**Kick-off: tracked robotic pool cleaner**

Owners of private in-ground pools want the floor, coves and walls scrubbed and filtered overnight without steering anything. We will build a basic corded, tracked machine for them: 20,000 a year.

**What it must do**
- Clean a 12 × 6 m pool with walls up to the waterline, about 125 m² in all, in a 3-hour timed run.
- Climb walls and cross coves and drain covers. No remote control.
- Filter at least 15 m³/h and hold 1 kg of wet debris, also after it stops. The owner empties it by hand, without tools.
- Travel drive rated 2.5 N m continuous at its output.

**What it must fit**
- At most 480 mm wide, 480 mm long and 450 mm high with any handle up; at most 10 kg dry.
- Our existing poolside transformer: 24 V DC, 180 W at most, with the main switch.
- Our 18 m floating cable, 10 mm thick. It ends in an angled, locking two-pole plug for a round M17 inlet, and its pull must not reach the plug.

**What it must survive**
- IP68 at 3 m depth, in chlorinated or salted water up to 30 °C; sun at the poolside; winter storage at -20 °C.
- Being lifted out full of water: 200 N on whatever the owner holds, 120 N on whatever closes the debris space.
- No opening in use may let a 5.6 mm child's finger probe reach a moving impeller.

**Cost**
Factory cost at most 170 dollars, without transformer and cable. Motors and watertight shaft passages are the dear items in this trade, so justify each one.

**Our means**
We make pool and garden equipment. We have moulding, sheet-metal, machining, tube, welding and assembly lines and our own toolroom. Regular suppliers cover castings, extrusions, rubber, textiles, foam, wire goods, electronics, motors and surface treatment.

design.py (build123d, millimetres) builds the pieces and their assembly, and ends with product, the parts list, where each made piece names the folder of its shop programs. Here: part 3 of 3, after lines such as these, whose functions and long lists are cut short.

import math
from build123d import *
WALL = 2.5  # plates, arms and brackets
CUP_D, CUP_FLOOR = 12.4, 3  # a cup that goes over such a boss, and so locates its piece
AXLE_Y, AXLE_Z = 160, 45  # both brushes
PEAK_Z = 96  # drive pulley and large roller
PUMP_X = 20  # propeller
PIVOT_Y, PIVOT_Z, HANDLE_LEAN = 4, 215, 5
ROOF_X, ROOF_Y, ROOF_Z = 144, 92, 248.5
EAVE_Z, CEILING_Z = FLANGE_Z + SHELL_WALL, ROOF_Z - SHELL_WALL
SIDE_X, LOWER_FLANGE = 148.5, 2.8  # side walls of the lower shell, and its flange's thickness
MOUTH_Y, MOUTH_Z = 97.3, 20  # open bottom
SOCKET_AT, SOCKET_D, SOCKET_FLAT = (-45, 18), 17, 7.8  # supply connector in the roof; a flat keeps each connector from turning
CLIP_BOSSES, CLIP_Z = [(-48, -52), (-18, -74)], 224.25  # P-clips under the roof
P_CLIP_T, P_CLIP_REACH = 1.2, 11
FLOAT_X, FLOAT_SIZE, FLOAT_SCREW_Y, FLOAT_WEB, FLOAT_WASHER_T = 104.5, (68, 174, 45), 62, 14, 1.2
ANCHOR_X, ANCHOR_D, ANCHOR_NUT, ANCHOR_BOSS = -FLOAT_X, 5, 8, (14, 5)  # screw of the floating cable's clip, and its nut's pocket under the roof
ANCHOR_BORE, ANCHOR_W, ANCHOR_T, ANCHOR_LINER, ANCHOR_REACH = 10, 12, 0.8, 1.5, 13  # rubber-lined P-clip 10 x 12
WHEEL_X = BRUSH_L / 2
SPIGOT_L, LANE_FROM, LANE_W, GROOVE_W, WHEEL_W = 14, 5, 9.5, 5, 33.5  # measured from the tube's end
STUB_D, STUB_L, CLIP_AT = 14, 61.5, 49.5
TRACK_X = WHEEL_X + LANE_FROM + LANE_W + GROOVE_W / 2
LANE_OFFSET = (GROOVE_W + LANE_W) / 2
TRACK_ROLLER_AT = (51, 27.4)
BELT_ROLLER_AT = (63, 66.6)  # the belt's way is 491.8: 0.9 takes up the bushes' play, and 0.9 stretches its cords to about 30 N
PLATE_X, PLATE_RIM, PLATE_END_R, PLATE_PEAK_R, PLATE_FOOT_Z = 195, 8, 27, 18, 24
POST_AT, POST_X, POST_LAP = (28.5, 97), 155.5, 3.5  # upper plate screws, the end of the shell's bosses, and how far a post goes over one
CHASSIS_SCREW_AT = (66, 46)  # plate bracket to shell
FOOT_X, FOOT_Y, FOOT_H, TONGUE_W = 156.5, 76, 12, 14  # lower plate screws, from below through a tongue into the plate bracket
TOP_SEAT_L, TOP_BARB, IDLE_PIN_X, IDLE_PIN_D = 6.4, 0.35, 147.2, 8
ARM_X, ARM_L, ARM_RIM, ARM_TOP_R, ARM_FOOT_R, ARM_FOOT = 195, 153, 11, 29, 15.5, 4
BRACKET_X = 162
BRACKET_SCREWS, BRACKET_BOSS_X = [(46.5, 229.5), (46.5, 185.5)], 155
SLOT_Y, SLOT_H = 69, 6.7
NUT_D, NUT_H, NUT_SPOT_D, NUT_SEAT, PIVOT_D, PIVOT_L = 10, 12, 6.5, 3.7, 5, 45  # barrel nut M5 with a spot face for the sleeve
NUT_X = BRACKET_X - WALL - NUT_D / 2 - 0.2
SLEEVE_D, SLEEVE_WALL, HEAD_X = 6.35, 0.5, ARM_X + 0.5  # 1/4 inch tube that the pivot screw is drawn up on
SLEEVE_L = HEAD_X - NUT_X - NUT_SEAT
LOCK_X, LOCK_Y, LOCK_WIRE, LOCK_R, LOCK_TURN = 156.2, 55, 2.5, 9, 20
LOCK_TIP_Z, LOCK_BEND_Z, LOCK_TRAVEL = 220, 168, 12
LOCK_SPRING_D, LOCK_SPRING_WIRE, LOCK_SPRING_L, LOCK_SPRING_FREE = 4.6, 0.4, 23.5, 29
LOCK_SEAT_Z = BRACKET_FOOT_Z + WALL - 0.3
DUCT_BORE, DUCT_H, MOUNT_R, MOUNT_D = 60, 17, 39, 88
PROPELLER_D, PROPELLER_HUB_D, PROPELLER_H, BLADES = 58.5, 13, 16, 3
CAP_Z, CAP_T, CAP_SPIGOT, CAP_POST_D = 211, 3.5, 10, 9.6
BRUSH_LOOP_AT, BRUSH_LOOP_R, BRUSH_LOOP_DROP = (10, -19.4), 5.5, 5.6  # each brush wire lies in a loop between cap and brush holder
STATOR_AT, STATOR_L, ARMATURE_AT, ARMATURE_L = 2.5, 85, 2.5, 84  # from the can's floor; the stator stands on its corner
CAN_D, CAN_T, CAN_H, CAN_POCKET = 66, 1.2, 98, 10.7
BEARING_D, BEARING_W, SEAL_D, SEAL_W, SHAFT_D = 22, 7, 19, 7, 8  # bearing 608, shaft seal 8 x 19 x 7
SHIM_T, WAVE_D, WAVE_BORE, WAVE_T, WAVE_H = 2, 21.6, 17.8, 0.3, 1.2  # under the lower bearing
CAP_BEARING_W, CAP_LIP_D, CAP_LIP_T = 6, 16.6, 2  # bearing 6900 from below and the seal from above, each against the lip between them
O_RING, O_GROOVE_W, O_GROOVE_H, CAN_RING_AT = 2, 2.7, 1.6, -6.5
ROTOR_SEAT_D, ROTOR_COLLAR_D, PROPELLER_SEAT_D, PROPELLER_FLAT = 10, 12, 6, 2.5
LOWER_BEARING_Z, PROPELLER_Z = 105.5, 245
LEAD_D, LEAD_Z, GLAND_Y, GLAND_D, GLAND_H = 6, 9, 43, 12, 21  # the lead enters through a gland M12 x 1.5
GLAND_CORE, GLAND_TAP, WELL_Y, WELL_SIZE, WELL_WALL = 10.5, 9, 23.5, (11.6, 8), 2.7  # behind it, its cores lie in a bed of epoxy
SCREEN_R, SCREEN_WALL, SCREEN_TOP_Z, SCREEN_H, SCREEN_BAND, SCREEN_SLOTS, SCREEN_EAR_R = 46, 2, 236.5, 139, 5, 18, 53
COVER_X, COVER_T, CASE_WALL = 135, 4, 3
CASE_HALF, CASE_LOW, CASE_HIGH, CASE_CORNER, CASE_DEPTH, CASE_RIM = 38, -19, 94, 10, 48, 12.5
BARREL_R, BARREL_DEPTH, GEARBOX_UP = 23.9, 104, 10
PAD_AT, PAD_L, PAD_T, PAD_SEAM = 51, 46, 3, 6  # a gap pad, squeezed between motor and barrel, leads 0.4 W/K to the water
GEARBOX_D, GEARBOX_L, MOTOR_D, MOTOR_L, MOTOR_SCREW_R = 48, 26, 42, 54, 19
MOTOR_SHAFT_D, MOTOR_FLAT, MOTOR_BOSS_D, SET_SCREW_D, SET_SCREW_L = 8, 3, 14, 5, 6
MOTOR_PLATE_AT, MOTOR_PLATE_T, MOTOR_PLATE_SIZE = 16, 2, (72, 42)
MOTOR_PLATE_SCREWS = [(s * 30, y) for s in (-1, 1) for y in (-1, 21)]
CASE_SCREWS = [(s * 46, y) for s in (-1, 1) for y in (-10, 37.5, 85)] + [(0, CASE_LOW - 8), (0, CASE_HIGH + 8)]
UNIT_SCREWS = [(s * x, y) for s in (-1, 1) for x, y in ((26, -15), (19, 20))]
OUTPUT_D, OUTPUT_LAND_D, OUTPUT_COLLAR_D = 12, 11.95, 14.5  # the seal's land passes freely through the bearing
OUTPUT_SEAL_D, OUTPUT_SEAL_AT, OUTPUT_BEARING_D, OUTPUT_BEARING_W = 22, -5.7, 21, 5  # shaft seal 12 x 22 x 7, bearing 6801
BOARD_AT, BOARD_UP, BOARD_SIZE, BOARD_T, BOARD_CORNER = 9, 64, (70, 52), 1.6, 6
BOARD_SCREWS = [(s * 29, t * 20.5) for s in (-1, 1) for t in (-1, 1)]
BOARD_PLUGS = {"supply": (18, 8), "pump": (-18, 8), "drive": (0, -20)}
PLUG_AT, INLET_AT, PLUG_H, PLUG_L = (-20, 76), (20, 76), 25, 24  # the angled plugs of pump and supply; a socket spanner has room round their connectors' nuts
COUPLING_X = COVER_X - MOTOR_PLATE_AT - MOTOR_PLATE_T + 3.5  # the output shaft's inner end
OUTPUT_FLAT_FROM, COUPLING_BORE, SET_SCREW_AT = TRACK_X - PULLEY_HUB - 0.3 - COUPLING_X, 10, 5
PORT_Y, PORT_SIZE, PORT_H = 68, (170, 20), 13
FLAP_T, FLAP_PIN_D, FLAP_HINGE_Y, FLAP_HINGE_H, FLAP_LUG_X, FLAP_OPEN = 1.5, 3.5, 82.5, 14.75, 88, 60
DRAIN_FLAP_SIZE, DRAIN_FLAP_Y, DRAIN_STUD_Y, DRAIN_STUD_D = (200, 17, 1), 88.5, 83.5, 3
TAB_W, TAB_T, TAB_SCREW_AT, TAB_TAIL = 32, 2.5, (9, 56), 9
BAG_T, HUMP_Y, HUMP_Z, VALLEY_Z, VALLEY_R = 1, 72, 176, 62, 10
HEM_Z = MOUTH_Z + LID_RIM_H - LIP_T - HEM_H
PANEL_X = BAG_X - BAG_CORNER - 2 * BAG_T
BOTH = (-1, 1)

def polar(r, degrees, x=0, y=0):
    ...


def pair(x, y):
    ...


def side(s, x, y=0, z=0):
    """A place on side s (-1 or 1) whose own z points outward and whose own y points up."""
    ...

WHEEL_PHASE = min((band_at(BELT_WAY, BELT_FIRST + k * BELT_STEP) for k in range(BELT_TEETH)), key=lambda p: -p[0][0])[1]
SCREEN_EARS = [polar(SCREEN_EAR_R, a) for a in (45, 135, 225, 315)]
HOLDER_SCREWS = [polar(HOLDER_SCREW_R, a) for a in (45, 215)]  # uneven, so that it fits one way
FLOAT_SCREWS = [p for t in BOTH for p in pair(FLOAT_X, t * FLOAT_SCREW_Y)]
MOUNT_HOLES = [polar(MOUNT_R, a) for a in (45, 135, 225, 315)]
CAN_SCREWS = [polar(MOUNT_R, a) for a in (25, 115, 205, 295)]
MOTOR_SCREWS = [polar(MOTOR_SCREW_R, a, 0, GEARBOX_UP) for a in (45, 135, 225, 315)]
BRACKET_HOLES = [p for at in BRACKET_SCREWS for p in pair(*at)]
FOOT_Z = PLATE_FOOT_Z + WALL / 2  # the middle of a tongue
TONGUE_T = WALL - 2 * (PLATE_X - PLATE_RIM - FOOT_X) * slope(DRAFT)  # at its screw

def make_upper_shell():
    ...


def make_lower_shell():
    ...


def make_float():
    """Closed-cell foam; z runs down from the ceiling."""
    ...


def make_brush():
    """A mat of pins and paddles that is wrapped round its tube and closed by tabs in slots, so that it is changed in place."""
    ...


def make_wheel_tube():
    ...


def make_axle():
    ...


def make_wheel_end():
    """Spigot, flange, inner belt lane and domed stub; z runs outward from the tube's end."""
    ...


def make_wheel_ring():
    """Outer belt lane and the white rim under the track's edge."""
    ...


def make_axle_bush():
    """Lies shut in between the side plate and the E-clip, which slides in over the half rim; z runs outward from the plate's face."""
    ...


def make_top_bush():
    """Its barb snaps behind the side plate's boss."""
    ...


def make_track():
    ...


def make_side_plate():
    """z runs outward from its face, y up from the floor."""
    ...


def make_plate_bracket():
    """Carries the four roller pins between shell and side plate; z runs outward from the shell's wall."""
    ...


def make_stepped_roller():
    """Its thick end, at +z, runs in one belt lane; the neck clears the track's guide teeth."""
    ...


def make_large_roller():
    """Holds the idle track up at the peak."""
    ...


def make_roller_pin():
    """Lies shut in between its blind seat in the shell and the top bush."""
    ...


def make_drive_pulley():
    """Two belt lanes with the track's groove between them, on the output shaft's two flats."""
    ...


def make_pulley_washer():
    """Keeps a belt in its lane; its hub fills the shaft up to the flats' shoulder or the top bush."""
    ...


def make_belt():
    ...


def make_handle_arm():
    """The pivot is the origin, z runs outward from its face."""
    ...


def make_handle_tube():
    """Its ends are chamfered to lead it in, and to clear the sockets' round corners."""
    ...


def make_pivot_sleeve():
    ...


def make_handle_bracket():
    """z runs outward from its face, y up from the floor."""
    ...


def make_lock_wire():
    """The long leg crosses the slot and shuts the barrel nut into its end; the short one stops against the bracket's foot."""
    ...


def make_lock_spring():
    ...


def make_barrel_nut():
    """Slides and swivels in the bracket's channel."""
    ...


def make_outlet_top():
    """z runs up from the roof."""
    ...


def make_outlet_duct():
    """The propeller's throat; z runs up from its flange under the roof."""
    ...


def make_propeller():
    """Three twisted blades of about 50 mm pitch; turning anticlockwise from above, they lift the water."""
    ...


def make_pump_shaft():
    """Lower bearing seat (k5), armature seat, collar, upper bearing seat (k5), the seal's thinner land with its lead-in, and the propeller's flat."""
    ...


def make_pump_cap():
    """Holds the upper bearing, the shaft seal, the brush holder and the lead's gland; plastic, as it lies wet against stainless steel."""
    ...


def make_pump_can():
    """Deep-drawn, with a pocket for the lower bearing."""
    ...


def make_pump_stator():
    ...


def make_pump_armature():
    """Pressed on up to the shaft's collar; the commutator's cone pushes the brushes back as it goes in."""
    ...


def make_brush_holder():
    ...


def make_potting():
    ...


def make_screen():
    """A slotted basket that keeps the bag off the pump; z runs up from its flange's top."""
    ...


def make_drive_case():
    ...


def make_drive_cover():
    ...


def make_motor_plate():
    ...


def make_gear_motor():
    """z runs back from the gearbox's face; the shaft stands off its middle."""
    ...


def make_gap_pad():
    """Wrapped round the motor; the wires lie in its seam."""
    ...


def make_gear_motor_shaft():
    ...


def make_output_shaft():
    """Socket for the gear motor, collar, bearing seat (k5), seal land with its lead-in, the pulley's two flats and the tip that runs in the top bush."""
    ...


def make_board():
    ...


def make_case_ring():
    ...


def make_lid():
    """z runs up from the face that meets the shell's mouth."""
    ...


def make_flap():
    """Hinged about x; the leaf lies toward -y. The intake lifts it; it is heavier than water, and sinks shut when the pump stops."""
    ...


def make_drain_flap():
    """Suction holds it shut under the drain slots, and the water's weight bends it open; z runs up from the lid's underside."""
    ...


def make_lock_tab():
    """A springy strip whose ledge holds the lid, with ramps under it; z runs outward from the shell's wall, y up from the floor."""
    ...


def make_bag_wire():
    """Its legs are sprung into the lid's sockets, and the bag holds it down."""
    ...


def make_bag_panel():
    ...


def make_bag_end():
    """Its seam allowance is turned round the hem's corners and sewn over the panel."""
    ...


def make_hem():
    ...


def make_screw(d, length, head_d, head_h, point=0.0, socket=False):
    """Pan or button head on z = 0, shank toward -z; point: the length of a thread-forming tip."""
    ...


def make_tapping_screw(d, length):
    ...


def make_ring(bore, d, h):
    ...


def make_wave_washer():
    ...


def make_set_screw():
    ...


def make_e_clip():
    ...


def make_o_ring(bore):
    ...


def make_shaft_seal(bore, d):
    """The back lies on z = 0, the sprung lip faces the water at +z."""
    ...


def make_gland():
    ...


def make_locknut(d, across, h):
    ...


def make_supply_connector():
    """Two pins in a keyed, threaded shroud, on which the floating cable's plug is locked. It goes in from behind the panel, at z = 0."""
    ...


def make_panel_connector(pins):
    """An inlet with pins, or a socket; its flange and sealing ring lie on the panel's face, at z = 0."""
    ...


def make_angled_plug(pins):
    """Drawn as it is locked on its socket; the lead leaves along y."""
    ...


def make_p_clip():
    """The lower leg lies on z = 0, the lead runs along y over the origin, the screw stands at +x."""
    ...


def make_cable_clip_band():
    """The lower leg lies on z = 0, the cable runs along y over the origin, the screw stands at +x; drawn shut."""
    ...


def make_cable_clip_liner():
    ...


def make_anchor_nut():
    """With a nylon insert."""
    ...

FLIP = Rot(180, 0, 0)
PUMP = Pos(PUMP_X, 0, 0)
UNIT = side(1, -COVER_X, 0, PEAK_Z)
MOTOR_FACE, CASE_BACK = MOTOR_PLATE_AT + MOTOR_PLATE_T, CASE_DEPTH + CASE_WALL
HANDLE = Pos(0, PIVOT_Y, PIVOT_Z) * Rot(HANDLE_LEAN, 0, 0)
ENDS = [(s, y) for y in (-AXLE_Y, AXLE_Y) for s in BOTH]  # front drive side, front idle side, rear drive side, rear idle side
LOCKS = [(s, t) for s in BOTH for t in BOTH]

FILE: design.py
TRACK_ROLLERS = [(s, t * TRACK_ROLLER_AT[0], TRACK_ROLLER_AT[1]) for s in BOTH for t in BOTH]
CLIP_TURNS = (0, 90)


def wheel_place(s, y, out=0):
    return side(s, WHEEL_X + out, y, AXLE_Z) * Rot(0, 0, WHEEL_PHASE * math.copysign(1, s * y))


def at(place, spots, z, turned=False):
    return [place * Pos(x, y, z) * (FLIP if turned else Location()) for x, y in spots]


if __name__ == "__main__":
    brush, wheel_tube, axle, wheel_end, wheel_ring = make_brush(), make_wheel_tube(), make_axle(), make_wheel_end(), make_wheel_ring()
    axle_bush, top_bush, e_clip, track, belt = make_axle_bush(), make_top_bush(), make_e_clip(), make_track(), make_belt()
    side_plate, plate_bracket, roller, washer = make_side_plate(), make_plate_bracket(), make_stepped_roller(), make_pulley_washer()
    arm, handle_bracket, lock_wire, lock_spring, barrel_nut = make_handle_arm(), make_handle_bracket(), make_lock_wire(), make_lock_spring(), make_barrel_nut()
    flap, drain_flap, block, lock_tab, bag_wire, bag_end = make_flap(), make_drain_flap(), make_float(), make_lock_tab(), make_bag_wire(), make_bag_end()
    short_screw, screw, cap_screw, outlet_screw = (make_tapping_screw(*size) for size in ((3.5, 9.5), (3.5, 13), (2.9, 9.5), (4.2, 22)))
    m3x6 = make_screw(3, 6, 5.6, 2.4)
    pivot_screw, collar, float_washer = make_screw(PIVOT_D, PIVOT_L, 9.5, 2.75, socket=True), make_ring(LOCK_WIRE - 0.08, 6, 1.5), make_ring(4.3, 16, FLOAT_WASHER_T)
    connector_nut, p_clip, sleeve = make_locknut(SOCKET_D, 21, 4), make_p_clip(), make_pivot_sleeve()
    rollers = [side(-1, 0, y, AXLE_Z) for y in (-AXLE_Y, AXLE_Y)]
    lower_bearing, cap_bearing, drive_bearing = PUMP * Pos(0, 0, LOWER_BEARING_Z), PUMP * Pos(0, 0, CAP_Z - CAP_BEARING_W), UNIT * Pos(0, 0, -OUTPUT_BEARING_W)
    cable_clip = Pos(ANCHOR_X + ANCHOR_REACH, 0, ROOF_Z) * Rot(0, 0, 180)
    board_spots = [(x, BOARD_UP + y) for x, y in BOARD_SCREWS]
    assembly = Compound(children=[
        Location() * make_lower_shell(),  # Lower shell-1
        Location() * make_upper_shell(),  # Upper shell-1
        Pos(*SOCKET_AT, CEILING_Z) * make_supply_connector(),  # Supply connector-1
        Pos(*SOCKET_AT, ROOF_Z) * connector_nut,  # Connector nut-1
        cable_clip * make_cable_clip_band(),  # Cable clip band-1
        cable_clip * make_cable_clip_liner(),  # Cable clip liner-1
        Pos(ANCHOR_X, 0, ROOF_Z + 2 * ANCHOR_T) * make_screw(ANCHOR_D, 12, 9.5, 3.7),  # Anchor screw-1
        Pos(ANCHOR_X, 0, CEILING_Z) * FLIP * make_anchor_nut(),  # Anchor nut-1
        *[p * Rot(0, 0, turn) * brush for p, turn in zip(rollers, (0, 180))],  # Brush
        *[p * wheel_tube for p in rollers],  # Wheel tube
        *[p * axle for p in rollers],  # Axle
        *[wheel_place(s, y) * wheel_end for s, y in ENDS],  # Wheel end
        *[wheel_place(s, y) * wheel_ring for s, y in ENDS],  # Wheel ring
        *[side(s, WHEEL_X + CLIP_AT, y, AXLE_Z) * Rot(0, 0, -90) * e_clip for s, y in ENDS],  # E-clip
        *[side(s, PLATE_X, y, AXLE_Z) * axle_bush for s, y in ENDS],  # Axle bush
        *[side(s, PLATE_X, 0, PEAK_Z) * top_bush for s in BOTH],  # Top bush
        *[side(s, PLATE_X) * side_plate for s in BOTH],  # Side plate
        *[side(s, SIDE_X) * plate_bracket for s in BOTH],  # Plate bracket
        *[p * screw for s in BOTH for p in at(side(s, POST_X), pair(*CHASSIS_SCREW_AT), CUP_FLOOR)],  # Chassis screw
        *[p * screw for s in BOTH for p in at(side(s, POST_X), pair(*POST_AT), CUP_FLOOR)],  # Plate screw
        *[p * screw for p in at(Location(), [(s * FOOT_X, t * FOOT_Y) for s in BOTH for t in BOTH], FOOT_Z - TONGUE_T / 2, True)],  # Foot screw
        *[side(s, TRACK_X) * track for s in BOTH],  # Track
        *[side(s, TRACK_X, y, z) * roller for s, y, z in TRACK_ROLLERS],  # Stepped roller
        *[Pos(-TRACK_X, t * BELT_ROLLER_AT[0], BELT_ROLLER_AT[1]) * side(-t, 0) * roller for t in BOTH],  # Stepped roller
        *[Pos(-TRACK_X - t * LANE_OFFSET, 0, 0) * side(t, 0) * belt for t in BOTH],  # Belt
        side(1, TRACK_X, 0, PEAK_Z) * make_large_roller(),  # Large roller-1
        side(1, IDLE_PIN_X, 0, PEAK_Z) * make_roller_pin(),  # Roller pin-1
        side(-1, TRACK_X, 0, PEAK_Z) * make_drive_pulley(),  # Drive pulley-1
        *[Pos(-TRACK_X, 0, 0) * side(t, GROOVE_W / 2 + LANE_W, 0, PEAK_Z) * washer for t in BOTH],  # Pulley washer
        UNIT * make_drive_cover(),  # Drive cover-1
        UNIT * make_drive_case(),  # Drive case-1
        UNIT * Pos(0, 0, O_GROOVE_H / 2) * make_case_ring(),  # Case O-ring-1
        drive_bearing * make_ring(OUTPUT_D, 14.9, OUTPUT_BEARING_W),  # Drive bearing inner ring-1
        drive_bearing * make_ring(15, OUTPUT_BEARING_D, OUTPUT_BEARING_W),  # Drive bearing outer ring-1
        UNIT * Pos(0, 0, OUTPUT_SEAL_AT) * FLIP * make_shaft_seal(OUTPUT_LAND_D, OUTPUT_SEAL_D),  # Drive seal-1
        UNIT * Pos(0, 0, MOTOR_PLATE_AT) * make_motor_plate(),  # Motor plate-1
        UNIT * Pos(0, 0, MOTOR_FACE) * make_gear_motor(),  # Gear motor-1
        UNIT * Pos(0, 0, MOTOR_FACE) * make_gear_motor_shaft(),  # Gear motor shaft-1
        UNIT * Pos(0, GEARBOX_UP, PAD_AT) * make_gap_pad(),  # Gap pad-1
        side(-1, COUPLING_X, 0, PEAK_Z) * make_output_shaft(),  # Output shaft-1
        Pos(-COUPLING_X - SET_SCREW_AT, 0, PEAK_Z + MOTOR_FLAT + SET_SCREW_L) * make_set_screw(),  # Set screw-1
        *[p * m3x6 for p in at(UNIT, MOTOR_SCREWS, MOTOR_PLATE_AT, True)],  # Motor screw
        *[p * short_screw for p in at(UNIT, MOTOR_PLATE_SCREWS, MOTOR_FACE)],  # Short screw
        UNIT * Pos(0, BOARD_UP, BOARD_AT) * make_board(),  # Board-1
        *[p * short_screw for p in at(UNIT, board_spots, BOARD_AT + BOARD_T)],  # Short screw
        *[p * screw for p in at(UNIT, CASE_SCREWS, -COVER_T, True)],  # Case screw

        UNIT * Pos(*PLUG_AT, CASE_BACK) * make_panel_connector(pins=False),  # Pump socket-1
        UNIT * Pos(*INLET_AT, CASE_BACK) * make_panel_connector(pins=True),  # Drive inlet-1
        *[p * connector_nut for p in at(UNIT, [PLUG_AT, INLET_AT], CASE_DEPTH, True)],  # Connector nut
        UNIT * Pos(*PLUG_AT, CASE_BACK) * make_angled_plug(pins=True),  # Pump plug-1
        UNIT * Pos(*INLET_AT, CASE_BACK) * Rot(0, 0, 180) * make_angled_plug(pins=False),  # Supply plug-1
        *[p * screw for p in at(side(-1, SIDE_X, 0, PEAK_Z), UNIT_SCREWS, 0)],  # Unit screw
        PUMP * Pos(0, 0, ROOF_Z) * make_outlet_top(),  # Outlet top-1
        PUMP * Pos(0, 0, CEILING_Z - WALL) * make_outlet_duct(),  # Outlet duct-1
        *[p * outlet_screw for p in at(PUMP, MOUNT_HOLES, ROOF_Z + WALL)],  # Outlet screw
        PUMP * Pos(0, 0, CAP_Z) * make_pump_cap(),  # Pump cap-1
        PUMP * Pos(0, 0, CAP_Z) * make_pump_can(),  # Pump can-1
        PUMP * Pos(0, 0, CAP_Z) * make_potting(),  # Potting-1
        PUMP * Pos(0, 0, CAP_Z + CAN_RING_AT) * make_o_ring(62),  # Can O-ring-1
        PUMP * Location((0, -GLAND_Y, CAP_Z + LEAD_Z), (90, 0, 0)) * make_gland(),  # Gland-1
        *[p * cap_screw for p in at(PUMP, CAN_SCREWS, CAP_Z - CAN_T, True)],  # Cap screw
        PUMP * Pos(0, 0, CAP_Z + CAP_LIP_T) * make_shaft_seal(SHAFT_D, SEAL_D),  # Shaft seal-1
        cap_bearing * make_ring(ROTOR_SEAT_D, 13.8, CAP_BEARING_W),  # Cap bearing inner ring-1
        cap_bearing * make_ring(13.9, BEARING_D, CAP_BEARING_W),  # Cap bearing outer ring-1
        lower_bearing * make_ring(SHAFT_D, 12.5, BEARING_W),  # Bearing inner ring-1
        lower_bearing * make_ring(12.6, BEARING_D, BEARING_W),  # Bearing outer ring-1
        PUMP * Pos(0, 0, CAP_Z - CAN_H - CAN_POCKET) * make_ring(10.5, 20, SHIM_T),  # Bearing washer-1
        PUMP * Pos(0, 0, LOWER_BEARING_Z - WAVE_H) * make_wave_washer(),  # Wave washer-1
        PUMP * Pos(0, 0, CAP_Z - CAN_H + STATOR_AT) * make_pump_stator(),  # Pump stator-1
        PUMP * Pos(0, 0, CAP_Z - CAN_H + ARMATURE_AT) * make_pump_armature(),  # Pump armature-1
        PUMP * Pos(0, 0, CAP_Z - CAP_SPIGOT) * make_brush_holder(),  # Brush holder-1
        PUMP * Pos(0, 0, LOWER_BEARING_Z) * make_pump_shaft(),  # Pump shaft-1
        PUMP * Pos(0, 0, PROPELLER_Z) * make_propeller(),  # Propeller-1
        PUMP * Pos(0, 0, PROPELLER_Z + PROPELLER_H) * make_ring(3.2, 9, 0.8),  # Propeller washer-1
        PUMP * Pos(0, 0, PROPELLER_Z + PROPELLER_H + 0.8) * make_screw(3, 8, 5.6, 2.4),  # Pump screw-1
        *[p * cap_screw for p in at(PUMP, HOLDER_SCREWS, CAP_Z - CAP_SPIGOT, True)],  # Cap screw
        PUMP * Pos(0, 0, SCREEN_TOP_Z) * make_screen(),  # Screen-1
        *[p * short_screw for p in at(PUMP, SCREEN_EARS, SCREEN_TOP_Z - WALL, True)],  # Short screw
        *[Pos(x, y, CLIP_Z) * Rot(0, 0, a) * FLIP * Pos(-P_CLIP_REACH, 0, 0) * p_clip for (x, y), a in zip(CLIP_BOSSES, CLIP_TURNS)],  # P-clip
        *[p * short_screw for p in at(Location(), CLIP_BOSSES, CLIP_Z - 2 * P_CLIP_T, True)],  # Short screw
        *[side(s, BRACKET_X) * handle_bracket for s in BOTH],  # Handle bracket
        *[p * screw for s in BOTH for p in at(side(s, BRACKET_BOSS_X), BRACKET_HOLES, WALL)],  # Bracket screw
        *[Pos(s * LOCK_X, t * LOCK_Y, LOCK_BEND_Z) * Rot(0, 0, -t * (90 + s * LOCK_TURN)) * lock_wire for s, t in LOCKS],  # Lock wire
        *[Pos(s * LOCK_X, t * LOCK_Y, LOCK_SEAT_Z) * lock_spring for s, t in LOCKS],  # Lock spring
        *[Pos(s * LOCK_X, t * LOCK_Y, LOCK_SEAT_Z + LOCK_SPRING_L) * collar for s, t in LOCKS],  # Lock collar
        *[Pos(s * NUT_X, PIVOT_Y, PIVOT_Z) * Rot(0, 0, 90 - 90 * s) * barrel_nut for s in BOTH],  # Barrel nut
        *[side(s, HEAD_X - SLEEVE_L / 2, PIVOT_Y, PIVOT_Z) * sleeve for s in BOTH],  # Pivot sleeve
        *[side(s, HEAD_X, PIVOT_Y, PIVOT_Z) * pivot_screw for s in BOTH],  # Pivot screw
        *[HANDLE * side(s, ARM_X) * arm for s in BOTH],  # Handle arm
        HANDLE * side(1, 0, 0, ARM_L) * make_handle_tube(),  # Handle tube-1
        *[side(s, SIDE_X) * lock_tab for s in BOTH],  # Lock tab
        *[p * screw for s in BOTH for p in at(side(s, POST_X), pair(*TAB_SCREW_AT), CUP_FLOOR)],  # Tab screw
        Pos(0, 0, MOUTH_Z) * make_lid(),  # Lid-1
        *[Pos(0, t * FLAP_HINGE_Y, MOUTH_Z + FLAP_HINGE_H) * Rot(0, 0, 90 - 90 * t) * flap for t in BOTH],  # Flap
        *[Pos(0, t * DRAIN_FLAP_Y, MOUTH_Z - WALL) * Rot(0, 0, 90 - 90 * t) * drain_flap for t in BOTH],  # Drain flap
        *[Pos(s * FLOAT_X, 0, CEILING_Z) * FLIP * block for s in BOTH],  # Float
        *[p * float_washer for p in at(Location(), FLOAT_SCREWS, CEILING_Z - FLOAT_WEB, True)],  # Float washer
        *[p * short_screw for p in at(Location(), FLOAT_SCREWS, CEILING_Z - FLOAT_WEB - FLOAT_WASHER_T, True)],  # Short screw
        *[Pos(0, t * HUMP_Y, MOUTH_Z) * bag_wire for t in BOTH],  # Bag wire
        side(1, 0) * make_bag_panel(),  # Bag panel-1
        *[side(s, PANEL_X) * bag_end for s in BOTH],  # Bag end
        Pos(0, 0, HEM_Z) * make_hem(),  # Hem-1
    ])

    WHITE, BLUE, NATURAL, STEEL = "#e4e2df plastic", "#026baa plastic", "#e9e6da plastic", "stainless steel"
    ACETAL, A4 = "acetal (POM)", "stainless steel 316"
    GEAR_MOTOR, PUMP_MOTOR = "spur gear motor 48 mm, 24 V, 60 rpm, 2.5 N m, 1.3 A", "brushed DC motor parts set 66 mm, ferrite Y30, 24 V, 110 W, 3000 rpm, 0.3 N m"
    GLAND = "submersible cord gland M12 x 1.5, drawn up on a 6 mm lead, with sealing ring, IP68"
    CONNECTOR = "2 poles, 24 V, 10 A, IP68"
    CABLE_CLIP = "P-clip 10 mm, band 12 wide, rubber-lined stainless steel, M5"
    X, Y, Z = [1, 0, 0], [0, 1, 0], [0, 0, 1]
    OUT = {-1: [-1, 0, 0], 1: X}
    DOWN = [0, 0, -1]
    MADE = {"Upper shell": ("ASA", WHITE), "Lower shell": ("ASA", WHITE), "Brush": ("rubber EPDM", "#02528c rubber"), "Wheel tube": ("PVC", "#30343a plastic"),
            "Axle": (A4, STEEL), "Wheel end": ("ASA", WHITE), "Wheel ring": ("ASA", WHITE), "Axle bush": (ACETAL, WHITE), "Top bush": (ACETAL, NATURAL),
            "Side plate": ("ASA", BLUE), "Plate bracket": ("ASA", WHITE), "Track": ("rubber EPDM", "#036ca3 rubber"), "Stepped roller": (ACETAL, WHITE),
            "Large roller": (ACETAL, WHITE), "Drive pulley": (ACETAL, WHITE), "Pulley washer": (ACETAL, WHITE), "Drive cover": ("ABS", "black plastic"),
            "Drive case": ("ABS", "black plastic"), "Motor plate": ("galvanised steel DX51D", "zinc steel"), "Output shaft": (A4, STEEL), "Board": ("FR4", "green plastic"),
            "Outlet top": ("ASA", BLUE), "Outlet duct": ("ASA", BLUE), "Pump cap": ("PBT-GF30", "black plastic"), "Pump can": (A4, STEEL), "Pump shaft": (A4, STEEL),
            "Propeller": ("PP-GF30", "black plastic"), "Screen": ("PP", NATURAL), "Handle bracket": ("ASA", BLUE), "Lock wire": (A4, STEEL),
            "Lock spring": ("stainless steel 304", STEEL), "Handle arm": ("ASA", BLUE), "Handle tube": ("PVC", WHITE), "Pivot sleeve": (A4, STEEL), "Lock tab": (ACETAL, NATURAL), "Lid": ("PP", NATURAL),
            "Barrel nut": (A4, STEEL), "Roller pin": (A4, STEEL), "Flap": (ACETAL, NATURAL), "Drain flap": ("rubber EPDM", "white rubber"),
            "Float": ("foam", "white foam"), "Bag wire": (A4, STEEL), "Bag panel": ("felt", "white felt"), "Bag end": ("felt", "white felt")}
    STAINLESS = {**{f"{name} screw": "TAPPING 3.5x13" for name in ("Chassis", "Plate", "Foot", "Case", "Bracket", "Unit", "Tab")},
                 "Short screw": "TAPPING 3.5x9.5", "Cap screw": "TAPPING 2.9x9.5", "Outlet screw": "TAPPING 4.2x22", "Anchor screw": "ISO7045 M5x12", "Anchor nut": "ISO7040 M5",
                 "Motor screw": "ISO7045 M3x6", "Pump screw": "ISO7045 M3x8", "Pivot screw": "ISO7380 M5x45", "Set screw": "ISO4026 M5x6",
                 "E-clip": "DIN6799 10", "Propeller washer": "large washer ISO7093 M3, 9 x 0.8, stainless", "Float washer": "penny washer M4, 16 x 1.2, stainless",
                 "Lock collar": "push-on retaining collar for 2.5 mm wire", "Bearing washer": "ISO7089 M10"}

    def thread(d, pitch, start, end, male=False):
        return {"male": male, "d": d, "pitch": pitch, "from": list(start), "to": list(end)}

    def unit(name, material, finish, grams, **more):
        return {"bought": name, "material": material, "finish": finish, "grams": grams, **more}

    def copies(name, *numbers):
        return [f"{name}-{n}" for n in numbers]

    def put(names, way, travel):
        return {"put": [names] if isinstance(names, str) else names, "from": way, "travel": travel}

    def hinge(name, at, axis=X, on="frame", moves=None, **more):
        return {"name": name, "type": "hinge", "on": on, "moves": moves or name, "at": list(at), "axis": axis, **more}

    def lead(d, finish, *points):
        return {"d": d, "finish": finish, "through": [["frame", list(p), list(way)] for p, way in points]}

    def in_unit(x, y, z):
        return z - COVER_X, x, y + PEAK_Z

    pieces = {name: {"folder": name.lower().replace(" ", "_"), "material": material, "finish": finish} for name, (material, finish) in MADE.items()}
    pieces |= {name: {"bought": size, "material": A4, "finish": STEEL} for name, size in STAINLESS.items()}
    pieces |= {
        "Gear motor": unit(GEAR_MOTOR, "steel and zinc", "zinc steel", 610, threads=[thread(3, 0.5, (*p, 0), (*p, 6)) for p in MOTOR_SCREWS]),
        "Gear motor shaft": unit(GEAR_MOTOR, "steel C45", "steel", 8),
        "Pump stator": unit(PUMP_MOTOR, "steel and ferrite", "dark grey paint", 690),
        "Pump armature": unit(PUMP_MOTOR, "steel and copper", "copper", 660),
        "Brush holder": unit("brush holder with two sprung carbon brushes, 24 V, 8 A", "phenolic and brass", "brown plastic", 22),
        **{f"{name} {ring} ring": {"bought": f"BEARING {size}"} for name, size in (("Bearing", 608), ("Cap bearing", 6900), ("Drive bearing", 6801)) for ring in ("inner", "outer")},
        "Wave washer": unit("wave spring washer for bearing 608, 21.6 x 17.8 x 0.3, 30 N", "spring steel", "bright steel", 0.3, flexible=True),
        "Shaft seal": unit("rotary shaft seal 8 x 19 x 7, twin lip, NBR, stainless spring", "rubber NBR", "black rubber", 4),
        "Drive seal": unit("rotary shaft seal 12 x 22 x 7, twin lip, NBR, stainless spring", "rubber NBR", "black rubber", 5),
        "Gap pad": unit("thermal gap pad 3 mm, silicone, 3 W/mK, one side adhesive, one side with slip film, cut 135 x 46", "silicone", "grey rubber", 52, flexible=True),
        "Can O-ring": {"bought": "ORING 62x2", "material": "rubber NBR"},
        "Case O-ring": unit("O-ring 118 x 2, NBR, laid in its groove", "rubber NBR", "black rubber", 1.5),
        "Potting": unit("epoxy potting resin", "epoxy", "black plastic", 2.5),
        "Belt": unit("timing belt round-tooth 5 mm, 9 wide, endless, 490 long, 98 teeth, polyurethane with polyester cords", "rubber", "#8c8468 rubber", 15, flexible=True),
        "Gland": unit(GLAND, "PA6", "light grey plastic", 4, threads=[thread(GLAND_D, 1.5, (0, 0, 1), (0, 0, -7), True)]),
        "Supply connector": unit(f"round power inlet M17, panel, rear mount, with moulded-on lead, {CONNECTOR}", "PA6", "black plastic", 9, threads=[thread(SOCKET_D, 1, (0, 0, 0), (0, 0, 17), True)]),
        **{name: unit(f"round panel {kind} M17, front mount, with sealing ring, {CONNECTOR}", "PA6", "black plastic", 8,
                      threads=[thread(SOCKET_D, 1, (0, 0, 0), (0, 0, -10), True), thread(SOCKET_D, 1, (0, 0, 3), (0, 0, 12), True)]) for name, kind in (("Pump socket", "socket"), ("Drive inlet", "inlet"))},
        **{name: unit(f"round cable plug M17, {kind}, angled, moulded on its lead, {CONNECTOR}", "PA6", "black plastic", 11, threads=[thread(SOCKET_D, 1, (0, 0, 4), (0, 0, 12))])
           for name, kind in (("Pump plug", "male"), ("Supply plug", "female"))},
        "Connector nut": unit("locknut M17 x 1, nylon", "PA6", "black plastic", 1, threads=[thread(SOCKET_D, 1, (0, 0, 0), (0, 0, 4))]),
        "P-clip": unit("P-clip 6 mm, nylon", "PA6", "black plastic", 0.7),
        "Cable clip band": unit(CABLE_CLIP, A4, STEEL, 5.4),
        "Cable clip liner": unit(CABLE_CLIP, "rubber EPDM", "black rubber", 1.1, flexible=True),
        "Hem": unit("flat elastic cord 8 x 2.5, sewn to a loop of 760", "rubber", "white rubber", 15, flexible=True)}
    pieces["Flap"]["flexible"] = True

    ROLLER_BODIES = ["front drive-side roller", "rear drive-side roller", "front idle-side roller", "rear idle-side roller", "front belt roller", "rear belt roller"]
    ROLLER_AXES = [(s * TRACK_X, y, z) for s, y, z in TRACK_ROLLERS] + [(-TRACK_X, t * BELT_ROLLER_AT[0], BELT_ROLLER_AT[1]) for t in BOTH]
    LOCK_BODIES = ["front drive-side lock", "rear drive-side lock", "front idle-side lock", "rear idle-side lock"]
    BRUSH_BODIES, FLAP_BODIES = ["front brush", "rear brush"], ["front flap", "rear flap"]
    SWING = (-112.9, 98.3)  # where the tube meets the shell
    # Both ends of the handle slide, and it floats along its sleeves. It runs square, with one end locked (11 degrees), or with both locked
    #   at opposite ends of their slots (22 degrees). The turn is listed for one end moving while the other stays
    DIAGONAL = (-12, 10.5)
    SLIDE = SLOT_Y - SLEEVE_D / 2
    BOARD_TOP, LEAD_R, RUN_Z = BOARD_AT + BOARD_T, 20, CAP_Z + LEAD_Z
    MOTOR_END, PAD_WIRE_Y = MOTOR_FACE + GEARBOX_L + MOTOR_L, GEARBOX_UP + MOTOR_D / 2 + 1.2
    RISE_X, RUN_Y = CASE_BACK + PLUG_H - COVER_X, CLIP_BOSSES[1][1] - P_CLIP_REACH
    BACK = [0, -1, 0]
    SUPPLY_Z, SUPPLY_LOOP = PEAK_Z + INLET_AT[1] - PLUG_L, (30, 24)  # the roof's lead hangs in a loop, so that its plug can be drawn

    def service_loop(header, socket, wire):
        """A wire (-1 or 1) of about 115 mm from a header on the board to a connector in the case: it is plugged in while the case stands 70 mm off."""
        s, (x, y), level = math.copysign(1, socket[0]), header, CASE_DEPTH - 14
        down_x, up_x, turn_y = x + 2 * wire, s * (CASE_HALF - 5) - 2 * wire, BOARD_UP - 18
        return lead(1.8, "red plastic" if s * wire < 0 else "black plastic", (in_unit(down_x, BOARD_UP + y, BOARD_TOP), X), (in_unit(down_x, BOARD_UP + y, level - 8), X),
                    (in_unit(down_x, BOARD_UP, level), DOWN), (in_unit(down_x, turn_y, level), DOWN), (in_unit((down_x + up_x) / 2, turn_y - abs(up_x - down_x) / 2, level), [0, s, 0]),
                    (in_unit(up_x, turn_y, level), Z), (in_unit(up_x, BOARD_UP - 4, level - 2), Z), (in_unit(socket[0] - 2 * wire, socket[1], CASE_BACK - 10), X))

    def brush_wire(s):
        """A wire (-1 or 1) of about 37 mm from the bed of epoxy to its tag: it is soldered on while the brush holder stands clear of the cap's spigot."""
        (x, y), z = BRUSH_LOOP_AT, CAP_Z - BRUSH_LOOP_DROP
        loop = [(polar(BRUSH_LOOP_R, a, x, y), polar(1, a - 90)) for a in (135, 90, 0, -90)]
        return lead(1.8, "red plastic" if s < 0 else "black plastic", ((PUMP_X + s * 2.5, 2.5 - WELL_Y, CAP_Z), DOWN),
                    *[((PUMP_X + s * u, v, z), (s * du, dv, 0)) for (u, v), (du, dv) in loop], ((PUMP_X + s * 3.5, -WELL_Y, z), (-s, 0.4, 0)))

    def roller_steps(k):
        near, far = 2 * k - 1, 2 * k
        return [{"put": [f"Wheel tube-{k}"]}, put(f"Wheel end-{near}", OUT[-1], 20), put(f"Axle-{k}", X, 400), put(f"Wheel end-{far}", X, 70),
                put(f"Wheel ring-{near}", OUT[-1], 50), put(f"Wheel ring-{far}", X, 50), {"put": [f"Brush-{k}"], "in_place": "wound"}]

    def plate_steps(k, s):
        return [put(f"@plate {k}", OUT[s], 50), put(copies("Plate screw", 2 * k - 1, 2 * k), OUT[s], 55), put(copies("Foot screw", 2 * k - 1, 2 * k), DOWN, 30)]

    def lock_steps(k):
        locks = (2 * k - 1, 2 * k)
        inward = OUT[1 if k == 1 else -1]
        return [{"put": [f"Handle bracket-{k}"]}, put(copies("Lock spring", *locks), inward, 20), put(copies("Lock collar", *locks), inward, 20),
                put(copies("Lock wire", *locks), DOWN, 50), put(f"Barrel nut-{k}", inward, 20)]

    product = {
        "name": "Tracked robotic pool cleaner",
        "yearly": 20000,
        "pieces": pieces,
        "bodies": {
            "frame": ["Lower shell-1"],
            "drive": ["Gear motor shaft-1", "Output shaft-1", "Set screw-1", "Drive bearing inner ring-1", "Drive pulley-1", *copies("Pulley washer", 1, 2)],
            **{name: [f"Brush-{k}", f"Wheel tube-{k}", f"Axle-{k}", *[c for piece in ("Wheel end", "Wheel ring", "E-clip") for c in copies(piece, 2 * k - 1, 2 * k)]] for k, name in enumerate(BRUSH_BODIES, 1)},
            "propeller": ["Pump shaft-1", "Pump armature-1", "Bearing inner ring-1", "Cap bearing inner ring-1", "Propeller-1", "Propeller washer-1", "Pump screw-1"],
            "large roller": ["Large roller-1"],
            **{name: [f"Stepped roller-{k}"] for k, name in enumerate(ROLLER_BODIES, 1)},
            "drive-side nut": ["Barrel nut-1", "Pivot sleeve-1", "Pivot screw-1"],
            "handle": ["Handle tube-1", *copies("Handle arm", 1, 2)],
            "idle-side nut": ["Barrel nut-2", "Pivot sleeve-2", "Pivot screw-2"],
            **{name: [f"Lock wire-{k}", f"Lock collar-{k}"] for k, name in enumerate(LOCK_BODIES, 1)},
            **{name: [f"Flap-{k}"] for k, name in enumerate(FLAP_BODIES, 1)}},
        # "glue" is solvent cement on the plastics, which also shuts the air into the handle and the wheel tubes, and epoxy in the pump.
        # The brushes ("press") and the hem ("clamp") grip by being stretched, and the bag wires ("press") by the spring of their legs
        # The set screw, the pivot screws and the screws of propeller and gear motor go in with thread locker, which isn't listed
        "joins": [
            ["Upper shell-1", "Lower shell-1", "glue"],
            *[[f"Wheel end-{k}", f"Wheel tube-{(k + 1) // 2}", "glue"] for k in range(1, 5)],
            *[[f"Wheel ring-{k}", f"Wheel end-{k}", "glue"] for k in range(1, 5)],
            *[[f"E-clip-{k}", f"Wheel end-{k}", "snap"] for k in range(1, 5)],
            *[join for k in (1, 2) for join in (
                [f"Brush-{k}", f"Wheel tube-{k}", "press"], [f"Top bush-{k}", f"Side plate-{k}", "snap"], [f"Drain flap-{k}", "Lid-1", "snap"],
                [f"Handle arm-{k}", "Handle tube-1", "glue"], [f"Lock tab-{k}", "Lid-1", "snap"],
                [f"Bag wire-{k}", "Lid-1", "press"], [f"Bag end-{k}", "Bag panel-1", "sew"], ["Hem-1", f"Bag end-{k}", "sew"])],
            *[[f"Lock collar-{k}", f"Lock wire-{k}", "press"] for k in range(1, 5)],
            ["Drive seal-1", "Drive cover-1", "press"], ["Drive bearing outer ring-1", "Drive cover-1", "press"], ["Drive bearing inner ring-1", "Output shaft-1", "press"],
            ["Gap pad-1", "Gear motor-1", "glue"], ["Shaft seal-1", "Pump cap-1", "press"], ["Cap bearing outer ring-1", "Pump cap-1", "press"], ["Potting-1", "Pump cap-1", "glue"],
            ["Cap bearing inner ring-1", "Pump shaft-1", "press"], ["Bearing inner ring-1", "Pump shaft-1", "press"],
            ["Pump stator-1", "Pump can-1", "glue"], ["Pump armature-1", "Pump shaft-1", "press"], ["Hem-1", "Bag panel-1", "sew"], ["Hem-1", "Lid-1", "clamp"]],
        "joints": [
            hinge("drive", (-TRACK_X, 0, PEAK_Z)),
            *[hinge(name, (0, t * AXLE_Y, AXLE_Z)) for name, t in zip(BRUSH_BODIES, BOTH)],
            hinge("propeller", (PUMP_X, 0, CAP_Z), Z),
            hinge("large roller", (TRACK_X, 0, PEAK_Z)),
            *[hinge(name, axis) for name, axis in zip(ROLLER_BODIES, ROLLER_AXES)],
            {"name": "handle setting", "type": "turn-slide", "on": "frame", "moves": "drive-side nut", "at": [-NUT_X, PIVOT_Y, PIVOT_Z], "axis": Y, "about": Z,
             "range": {"slide": [-SLIDE - PIVOT_Y, SLIDE - PIVOT_Y], "turn": list(DIAGONAL)}, "after": {name: LOCK_TRAVEL for name in LOCK_BODIES}},
            hinge("handle swing", (-ARM_X + ARM_RIM, PIVOT_Y, PIVOT_Z), on="drive-side nut", moves="handle", range=list(SWING), holds_by="posed"),
            {"name": "idle-side pivot", "type": "turn-slide", "on": "handle", "moves": "idle-side nut", "at": [ARM_X - ARM_RIM, PIVOT_Y, PIVOT_Z], "axis": X},
            *[{"name": name, "type": "slide", "on": "frame", "moves": name, "at": [s * LOCK_X, t * LOCK_Y, LOCK_SEAT_Z], "axis": DOWN, "range": [0, LOCK_TRAVEL]} for name, (s, t) in zip(LOCK_BODIES, LOCKS)],
            *[hinge(name, (0, t * FLAP_HINGE_Y, MOUTH_Z + FLAP_HINGE_H), OUT[-t], range=[0, FLAP_OPEN], holds_by="load") for name, t in zip(FLAP_BODIES, BOTH)]],
        "loops": [{"between": ["frame", "idle-side nut"], "type": "slot", "at": [NUT_X, PIVOT_Y, PIVOT_Z + t * (NUT_H / 2 - 1)], "axis": Z, "along": Y} for t in BOTH],
        "stops": [
            *[{"joint": "handle swing", "at": end, "between": ["Handle tube-1", "Upper shell-1"]} for end in SWING],
            *[{"joint": name, "at": 0, "between": [f"Lock wire-{k}", f"Handle bracket-{(k + 1) // 2}"]} for k, name in enumerate(LOCK_BODIES, 1)],
            *[{"joint": name, "at": LOCK_TRAVEL, "between": [f"Lock collar-{k}", f"Handle bracket-{(k + 1) // 2}"]} for k, name in enumerate(LOCK_BODIES, 1)],
            *[{"joint": name, "at": end, "between": [f"Flap-{k}", "Lid-1"]} for k, name in enumerate(FLAP_BODIES, 1) for end in (0, FLAP_OPEN)]],
        "couples": [
            {"follows": "front brush", "drive": "drive", "between": ["Wheel end-1", "Drive pulley-1"], "belt": "Belt-1"},
            {"follows": "rear brush", "drive": "drive", "between": ["Wheel ring-3", "Drive pulley-1"], "belt": "Belt-2"},
            {"follows": "large roller", "drive": "front brush", "between": ["Large roller-1", "Wheel end-2"], "belt": "Track-2"},
            *[{"follows": name, "drive": "front brush", "between": [f"Stepped roller-{k}", f"Wheel end-{(k + 1) // 2}"], "belt": f"Track-{(k + 1) // 2}"} for k, name in enumerate(ROLLER_BODIES[:4], 1)],
            *[{"follows": name, "drive": "drive", "between": [f"Stepped roller-{k + 4}", "Drive pulley-1"], "belt": f"Belt-{k}", "crossed": True} for k, name in enumerate(ROLLER_BODIES[4:], 1)]],
        "springs": [{"copy": f"Lock spring-{k}", "from": ["frame", [s * LOCK_X, t * LOCK_Y, LOCK_SEAT_Z]], "to": [name, [s * LOCK_X, t * LOCK_Y, LOCK_SEAT_Z + LOCK_SPRING_L]]}
                    for k, (name, (s, t)) in enumerate(zip(LOCK_BODIES, LOCKS), 1)],
        "drives": [
            {"joint": "drive", "by": ["Gear motor-1", "Gear motor shaft-1"], "rated": 2.5, "peak": 3.46, "speed": 360, "brake": False},
            {"joint": "propeller", "by": ["Pump stator-1", "Pump armature-1"], "rated": 0.3, "peak": 0.36, "speed": 18000, "brake": False}],
        "rolls": {"along": BACK, "wheels": [["front brush", "Brush-1"], ["rear brush", "Brush-2"]], "driven_by": "front brush"},
        # Supply: 24 V DC, 7.5 A, from the poolside transformer, whose switch and breaker stop both motors. It and its 18.3 m floating cable are
        #   left out. The cable is held in the clip on the roof, and goes on in a slack loop to its angled plug on the roof's connector.
        #   From there a 2 x 1 mm2 lead is plugged on the drive case's inlet, and two 1 mm2 wires go to J1.
        # 24 V rail: behind the board's 7 A time-lag fuse, which opens on a short. 5 V rail: 78L05, 10 mA, for the ATtiny85 and the INA180.
        # Drive motor: 1.3 A rated, limited to 1.8 A (3.46 N m) by the DRV8871 bridge; two 0.33 mm2 (AWG 22) wires from J2. The ATtiny times its reversals.
        # Pump motor: 4.6 A, switched by a MOSFET with a flywheel diode; two 1 mm2 wires from J3 to the case's socket,
        #   a 2 x 1 mm2 lead from its plug through the cap's gland and its bed of epoxy, then two wires to the brushes.
        #   The ATtiny reads its current on a shunt through the INA180 (0.4 V an ampere), starts it by a ramp before the drive, and holds it to 5.5 A (0.36 N m).
        #   It stops both motors after 1 s at that limit (jammed), after 1 s under 2 A (out of the water), or when the board's NTC passes 75 C.
        # There are no brakes or encoders.
        "cables": [
            lead(LEAD_D, "black rubber", ((*SOCKET_AT, CEILING_Z - 14), DOWN), ((RISE_X + SUPPLY_LOOP[0], INLET_AT[0] + SUPPLY_LOOP[1], SUPPLY_Z), DOWN),
                 ((RISE_X + SUPPLY_LOOP[0] / 2, INLET_AT[0] + SUPPLY_LOOP[1] / 2, SUPPLY_Z - math.hypot(*SUPPLY_LOOP) / 2), (-SUPPLY_LOOP[0], -SUPPLY_LOOP[1], 0)), ((RISE_X, INLET_AT[0], SUPPLY_Z), Z)),
            *[service_loop(BOARD_PLUGS[name], socket, wire) for name, socket in (("supply", INLET_AT), ("pump", PLUG_AT)) for wire in BOTH],
            lead(LEAD_D, "black rubber", ((RISE_X, PLUG_AT[0], PEAK_Z + PLUG_AT[1] + PLUG_L), Z), ((RISE_X, PLUG_AT[0] - LEAD_R, RUN_Z), BACK), ((RISE_X, RUN_Y + LEAD_R, RUN_Z), BACK),
                 ((RISE_X + LEAD_R, RUN_Y, RUN_Z), X), ((PUMP_X - LEAD_R, RUN_Y, RUN_Z), X), ((PUMP_X, RUN_Y + LEAD_R, RUN_Z), Y), ((PUMP_X, -WELL_Y - 3, RUN_Z), Y)),
            *[brush_wire(s) for s in BOTH],
            *[lead(1.6, colour, (in_unit(s * 1.25, BOARD_UP + BOARD_PLUGS["drive"][1], BOARD_TOP), X), (in_unit(s * 1.25, BOARD_UP + BOARD_PLUGS["drive"][1], BOARD_TOP + 12), X),
                   (in_unit(s * 1.25, GEARBOX_UP + GEARBOX_D / 2 + 1.5, MOTOR_FACE + GEARBOX_L - 1), X), (in_unit(s * 1.25, PAD_WIRE_Y, PAD_AT), X), (in_unit(s * 1.25, PAD_WIRE_Y, MOTOR_END - 1), X),
                   (in_unit(s * 3, GEARBOX_UP + 17.5, MOTOR_END + 3.5), DOWN), (in_unit(s * 8, GEARBOX_UP + 12.3, MOTOR_END + 3.5), [0, s, -1]))
              for s, colour in zip(BOTH, ("red plastic", "black plastic"))]],
        "order": [
            {"put": ["Lower shell-1"]},
            {"group": "gear motor", "steps": [{"put": ["Gear motor-1", "Gear motor shaft-1"]}, put("Motor plate-1", OUT[-1], 20), put(copies("Motor screw", 1, 2, 3, 4), OUT[-1], 10),
                                              {"put": ["Gap pad-1"], "in_place": "wound"}]},
            {"group": "drive case", "steps": [{"put": ["Drive case-1"]}, put(["Pump socket-1", "Drive inlet-1"], X, 15), put(copies("Connector nut", 2, 3), OUT[-1], 50), put("Case O-ring-1", OUT[-1], 5)]},
            # Each shaft is pressed into its bearing while a sleeve backs the inner ring through the empty seat; the seal goes in last.
            # The gear motor centres itself in the output shaft before its plate is screwed down. The wires are plugged in as the case goes on.
            {"group": "drive unit", "steps": [{"put": ["Drive cover-1"]}, put(["Drive bearing inner ring-1", "Drive bearing outer ring-1"], OUT[-1], 15), put("Output shaft-1", X, 85),
                                              put("Drive seal-1", OUT[-1], 60), put("@gear motor", X, 20), put("Set screw-1", Z, 8), put(copies("Short screw", 1, 2, 3, 4), X, 15),
                                              put("Board-1", X, 10), put(copies("Short screw", 5, 6, 7, 8), X, 15), put("@drive case", X, 105), put(copies("Case screw", *range(1, 9)), OUT[-1], 15)]},
            {"put": ["@drive unit"], "path": [[60, 0, 0], [0, 0, 100]]}, put(copies("Unit screw", 1, 2, 3, 4), OUT[-1], 15),
            {"group": "rotor", "steps": [{"put": ["Pump shaft-1"]}, put("Pump armature-1", DOWN, 100), put(["Bearing inner ring-1", "Bearing outer ring-1"], DOWN, 10)]},
            {"group": "can", "steps": [{"put": ["Pump can-1"]}, put("Bearing washer-1", Z, 115), put("Wave washer-1", Z, 110), put("Pump stator-1", Z, 100)]},
            # The can is shut before the stator's glue sets, so that the cap's key clocks it.
            {"group": "pump", "steps": [{"put": ["Pump cap-1"]}, put("Gland-1", BACK, 10), {"put": ["Potting-1"], "in_place": "poured"}, put(["Cap bearing inner ring-1", "Cap bearing outer ring-1"], DOWN, 15),
                                        put("Brush holder-1", DOWN, 10), put(copies("Cap screw", 5, 6), DOWN, 12),
                                        put("Can O-ring-1", DOWN, 15), put("@rotor", DOWN, 80), put("@can", DOWN, 110), put(copies("Cap screw", 1, 2, 3, 4), DOWN, 12),
                                        put("Shaft seal-1", Z, 55), put("Propeller-1", Z, 20), put("Propeller washer-1", Z, 5), put("Pump screw-1", Z, 12)]},
            {"group": "upper shell", "steps": [
                {"put": ["Upper shell-1"]}, put("Anchor nut-1", DOWN, 120), put(["Cable clip band-1", "Cable clip liner-1"], Z, 10), put("Anchor screw-1", Z, 15),
                put(copies("Float", 1, 2), DOWN, 120), put(copies("Float washer", 1, 2, 3, 4), DOWN, 35), put(copies("Short screw", 15, 16, 17, 18), DOWN, 40),
                put("Supply connector-1", DOWN, 140), put("Connector nut-1", Z, 20),
                put("Outlet duct-1", DOWN, 140), put("@pump", DOWN, 140), put("Outlet top-1", Z, 25), put(copies("Outlet screw", 1, 2, 3, 4), Z, 25),
                put("Screen-1", DOWN, 140), put(copies("Short screw", 9, 10, 11, 12), DOWN, 15), put(copies("P-clip", 1, 2), DOWN, 15), put(copies("Short screw", 13, 14), DOWN, 15)]},
            put("@upper shell", Z, 100),
            *[{"put": [name], "path": [[16, 0, 0], [0, t * 40, 0], [0, 0, -190]]} for name, t in zip(("Pump plug-1", "Supply plug-1"), BOTH)],
            *[step for k, s in enumerate(BOTH, 1) for step in (put(f"Lock tab-{k}", OUT[s], 15), put(copies("Tab screw", 2 * k - 1, 2 * k), OUT[s], 15),
                                                               put(f"Plate bracket-{k}", OUT[s], 15), put(copies("Chassis screw", 2 * k - 1, 2 * k), OUT[s], 15))],
            *[{"group": name + " roller", "steps": roller_steps(k)} for k, name in enumerate(BRUSH_BODIES, 1)],
            put(copies("Stepped roller", 1, 2, 5, 6), OUT[-1], 40), put(copies("Stepped roller", 3, 4), X, 40),
            put("Pulley washer-2", OUT[-1], 50), put("Drive pulley-1", OUT[-1], 50), put("Pulley washer-1", OUT[-1], 25), put("Roller pin-1", X, 20), put("Large roller-1", X, 50),
            *[{"group": f"plate {k}", "steps": [{"put": [f"Side plate-{k}"]}, put(f"Top bush-{k}", OUT[s], 12), put(copies("Axle bush", k, k + 2), OUT[s], 12)]} for k, s in enumerate(BOTH, 1)],
            *plate_steps(2, 1), put("@front brush roller", OUT[-1], 440), put("@rear brush roller", OUT[-1], 440), put(copies("E-clip", 2, 4), Z, 25),
            # "wound": belts, tracks and hem are endless, and are slipped or stretched on
            {"put": ["Belt-1"], "in_place": "wound"}, {"put": ["Belt-2"], "in_place": "wound"},
            *plate_steps(1, -1), put(copies("E-clip", 1, 3), Z, 25),
            {"put": ["Track-1"], "in_place": "wound"}, {"put": ["Track-2"], "in_place": "wound"},
            *[step for k, s in enumerate(BOTH, 1) for step in ({"group": f"bracket {k}", "steps": lock_steps(k)}, put(f"@bracket {k}", OUT[s], 15), put(copies("Bracket screw", *range(4 * k - 3, 4 * k + 1)), OUT[s], 20))],
            {"group": "handle", "steps": [{"put": ["Handle tube-1"]}, put("Handle arm-1", OUT[-1], 35), put("Handle arm-2", X, 35)]},
            put("@handle", Z, 80), put("Pivot sleeve-1", OUT[-1], 40), put("Pivot sleeve-2", X, 40), put("Pivot screw-1", OUT[-1], 45), put("Pivot screw-2", X, 45),
            {"group": "bag", "steps": [{"put": ["Bag panel-1"]}, put("Bag end-1", OUT[-1], 15), put("Bag end-2", X, 15), {"put": ["Hem-1"], "in_place": "wound"}]},
            {"group": "lid", "steps": [{"put": ["Lid-1"]}, put(copies("Flap", 1, 2), Z, 15), put(copies("Drain flap", 1, 2), DOWN, 10), put(copies("Bag wire", 1, 2), Z, 20), put("@bag", Z, 180)]},
            put("@lid", DOWN, 190)],
        "show": [
            {"move": {"handle setting.turn": -8, "front flap": 50, "rear flap": 50, "propeller": 720}, "seconds": 1},
            {"move": {"drive": 540, "propeller": 3600, "handle swing": -40}, "seconds": 2.2},
            {"move": {"drive": -180, "propeller": 7200, "handle swing": 40}, "seconds": 2.6},
            {"move": {"drive": 0, "propeller": 7920, "handle swing": 0, "handle setting.turn": 0, "front flap": 0, "rear flap": 0}, "seconds": 1}],
        # The loads on handle and lid are those of lifting it out full of water. The flow is that up to the grille.
        "spec": {"size": [432, None, None], "grams": 8600, "volts": 24, "watts": 180, "ip": 68,
                 "loads": [{"on": "Handle tube-1", "newtons": 200, "way": Z}, {"on": "Lid-1", "newtons": 120, "way": DOWN}, {"joint": "drive", "newton_metres": 2.5}],
                 "flows": [{"of": "water", "bar": 0.1, "in": [0, -PORT_Y, MOUTH_Z], "out": [PUMP_X + 15, 10, ROOF_Z + DUCT_H - 2], "open": {"front flap": FLAP_OPEN}, "bore": 8}]},
    }
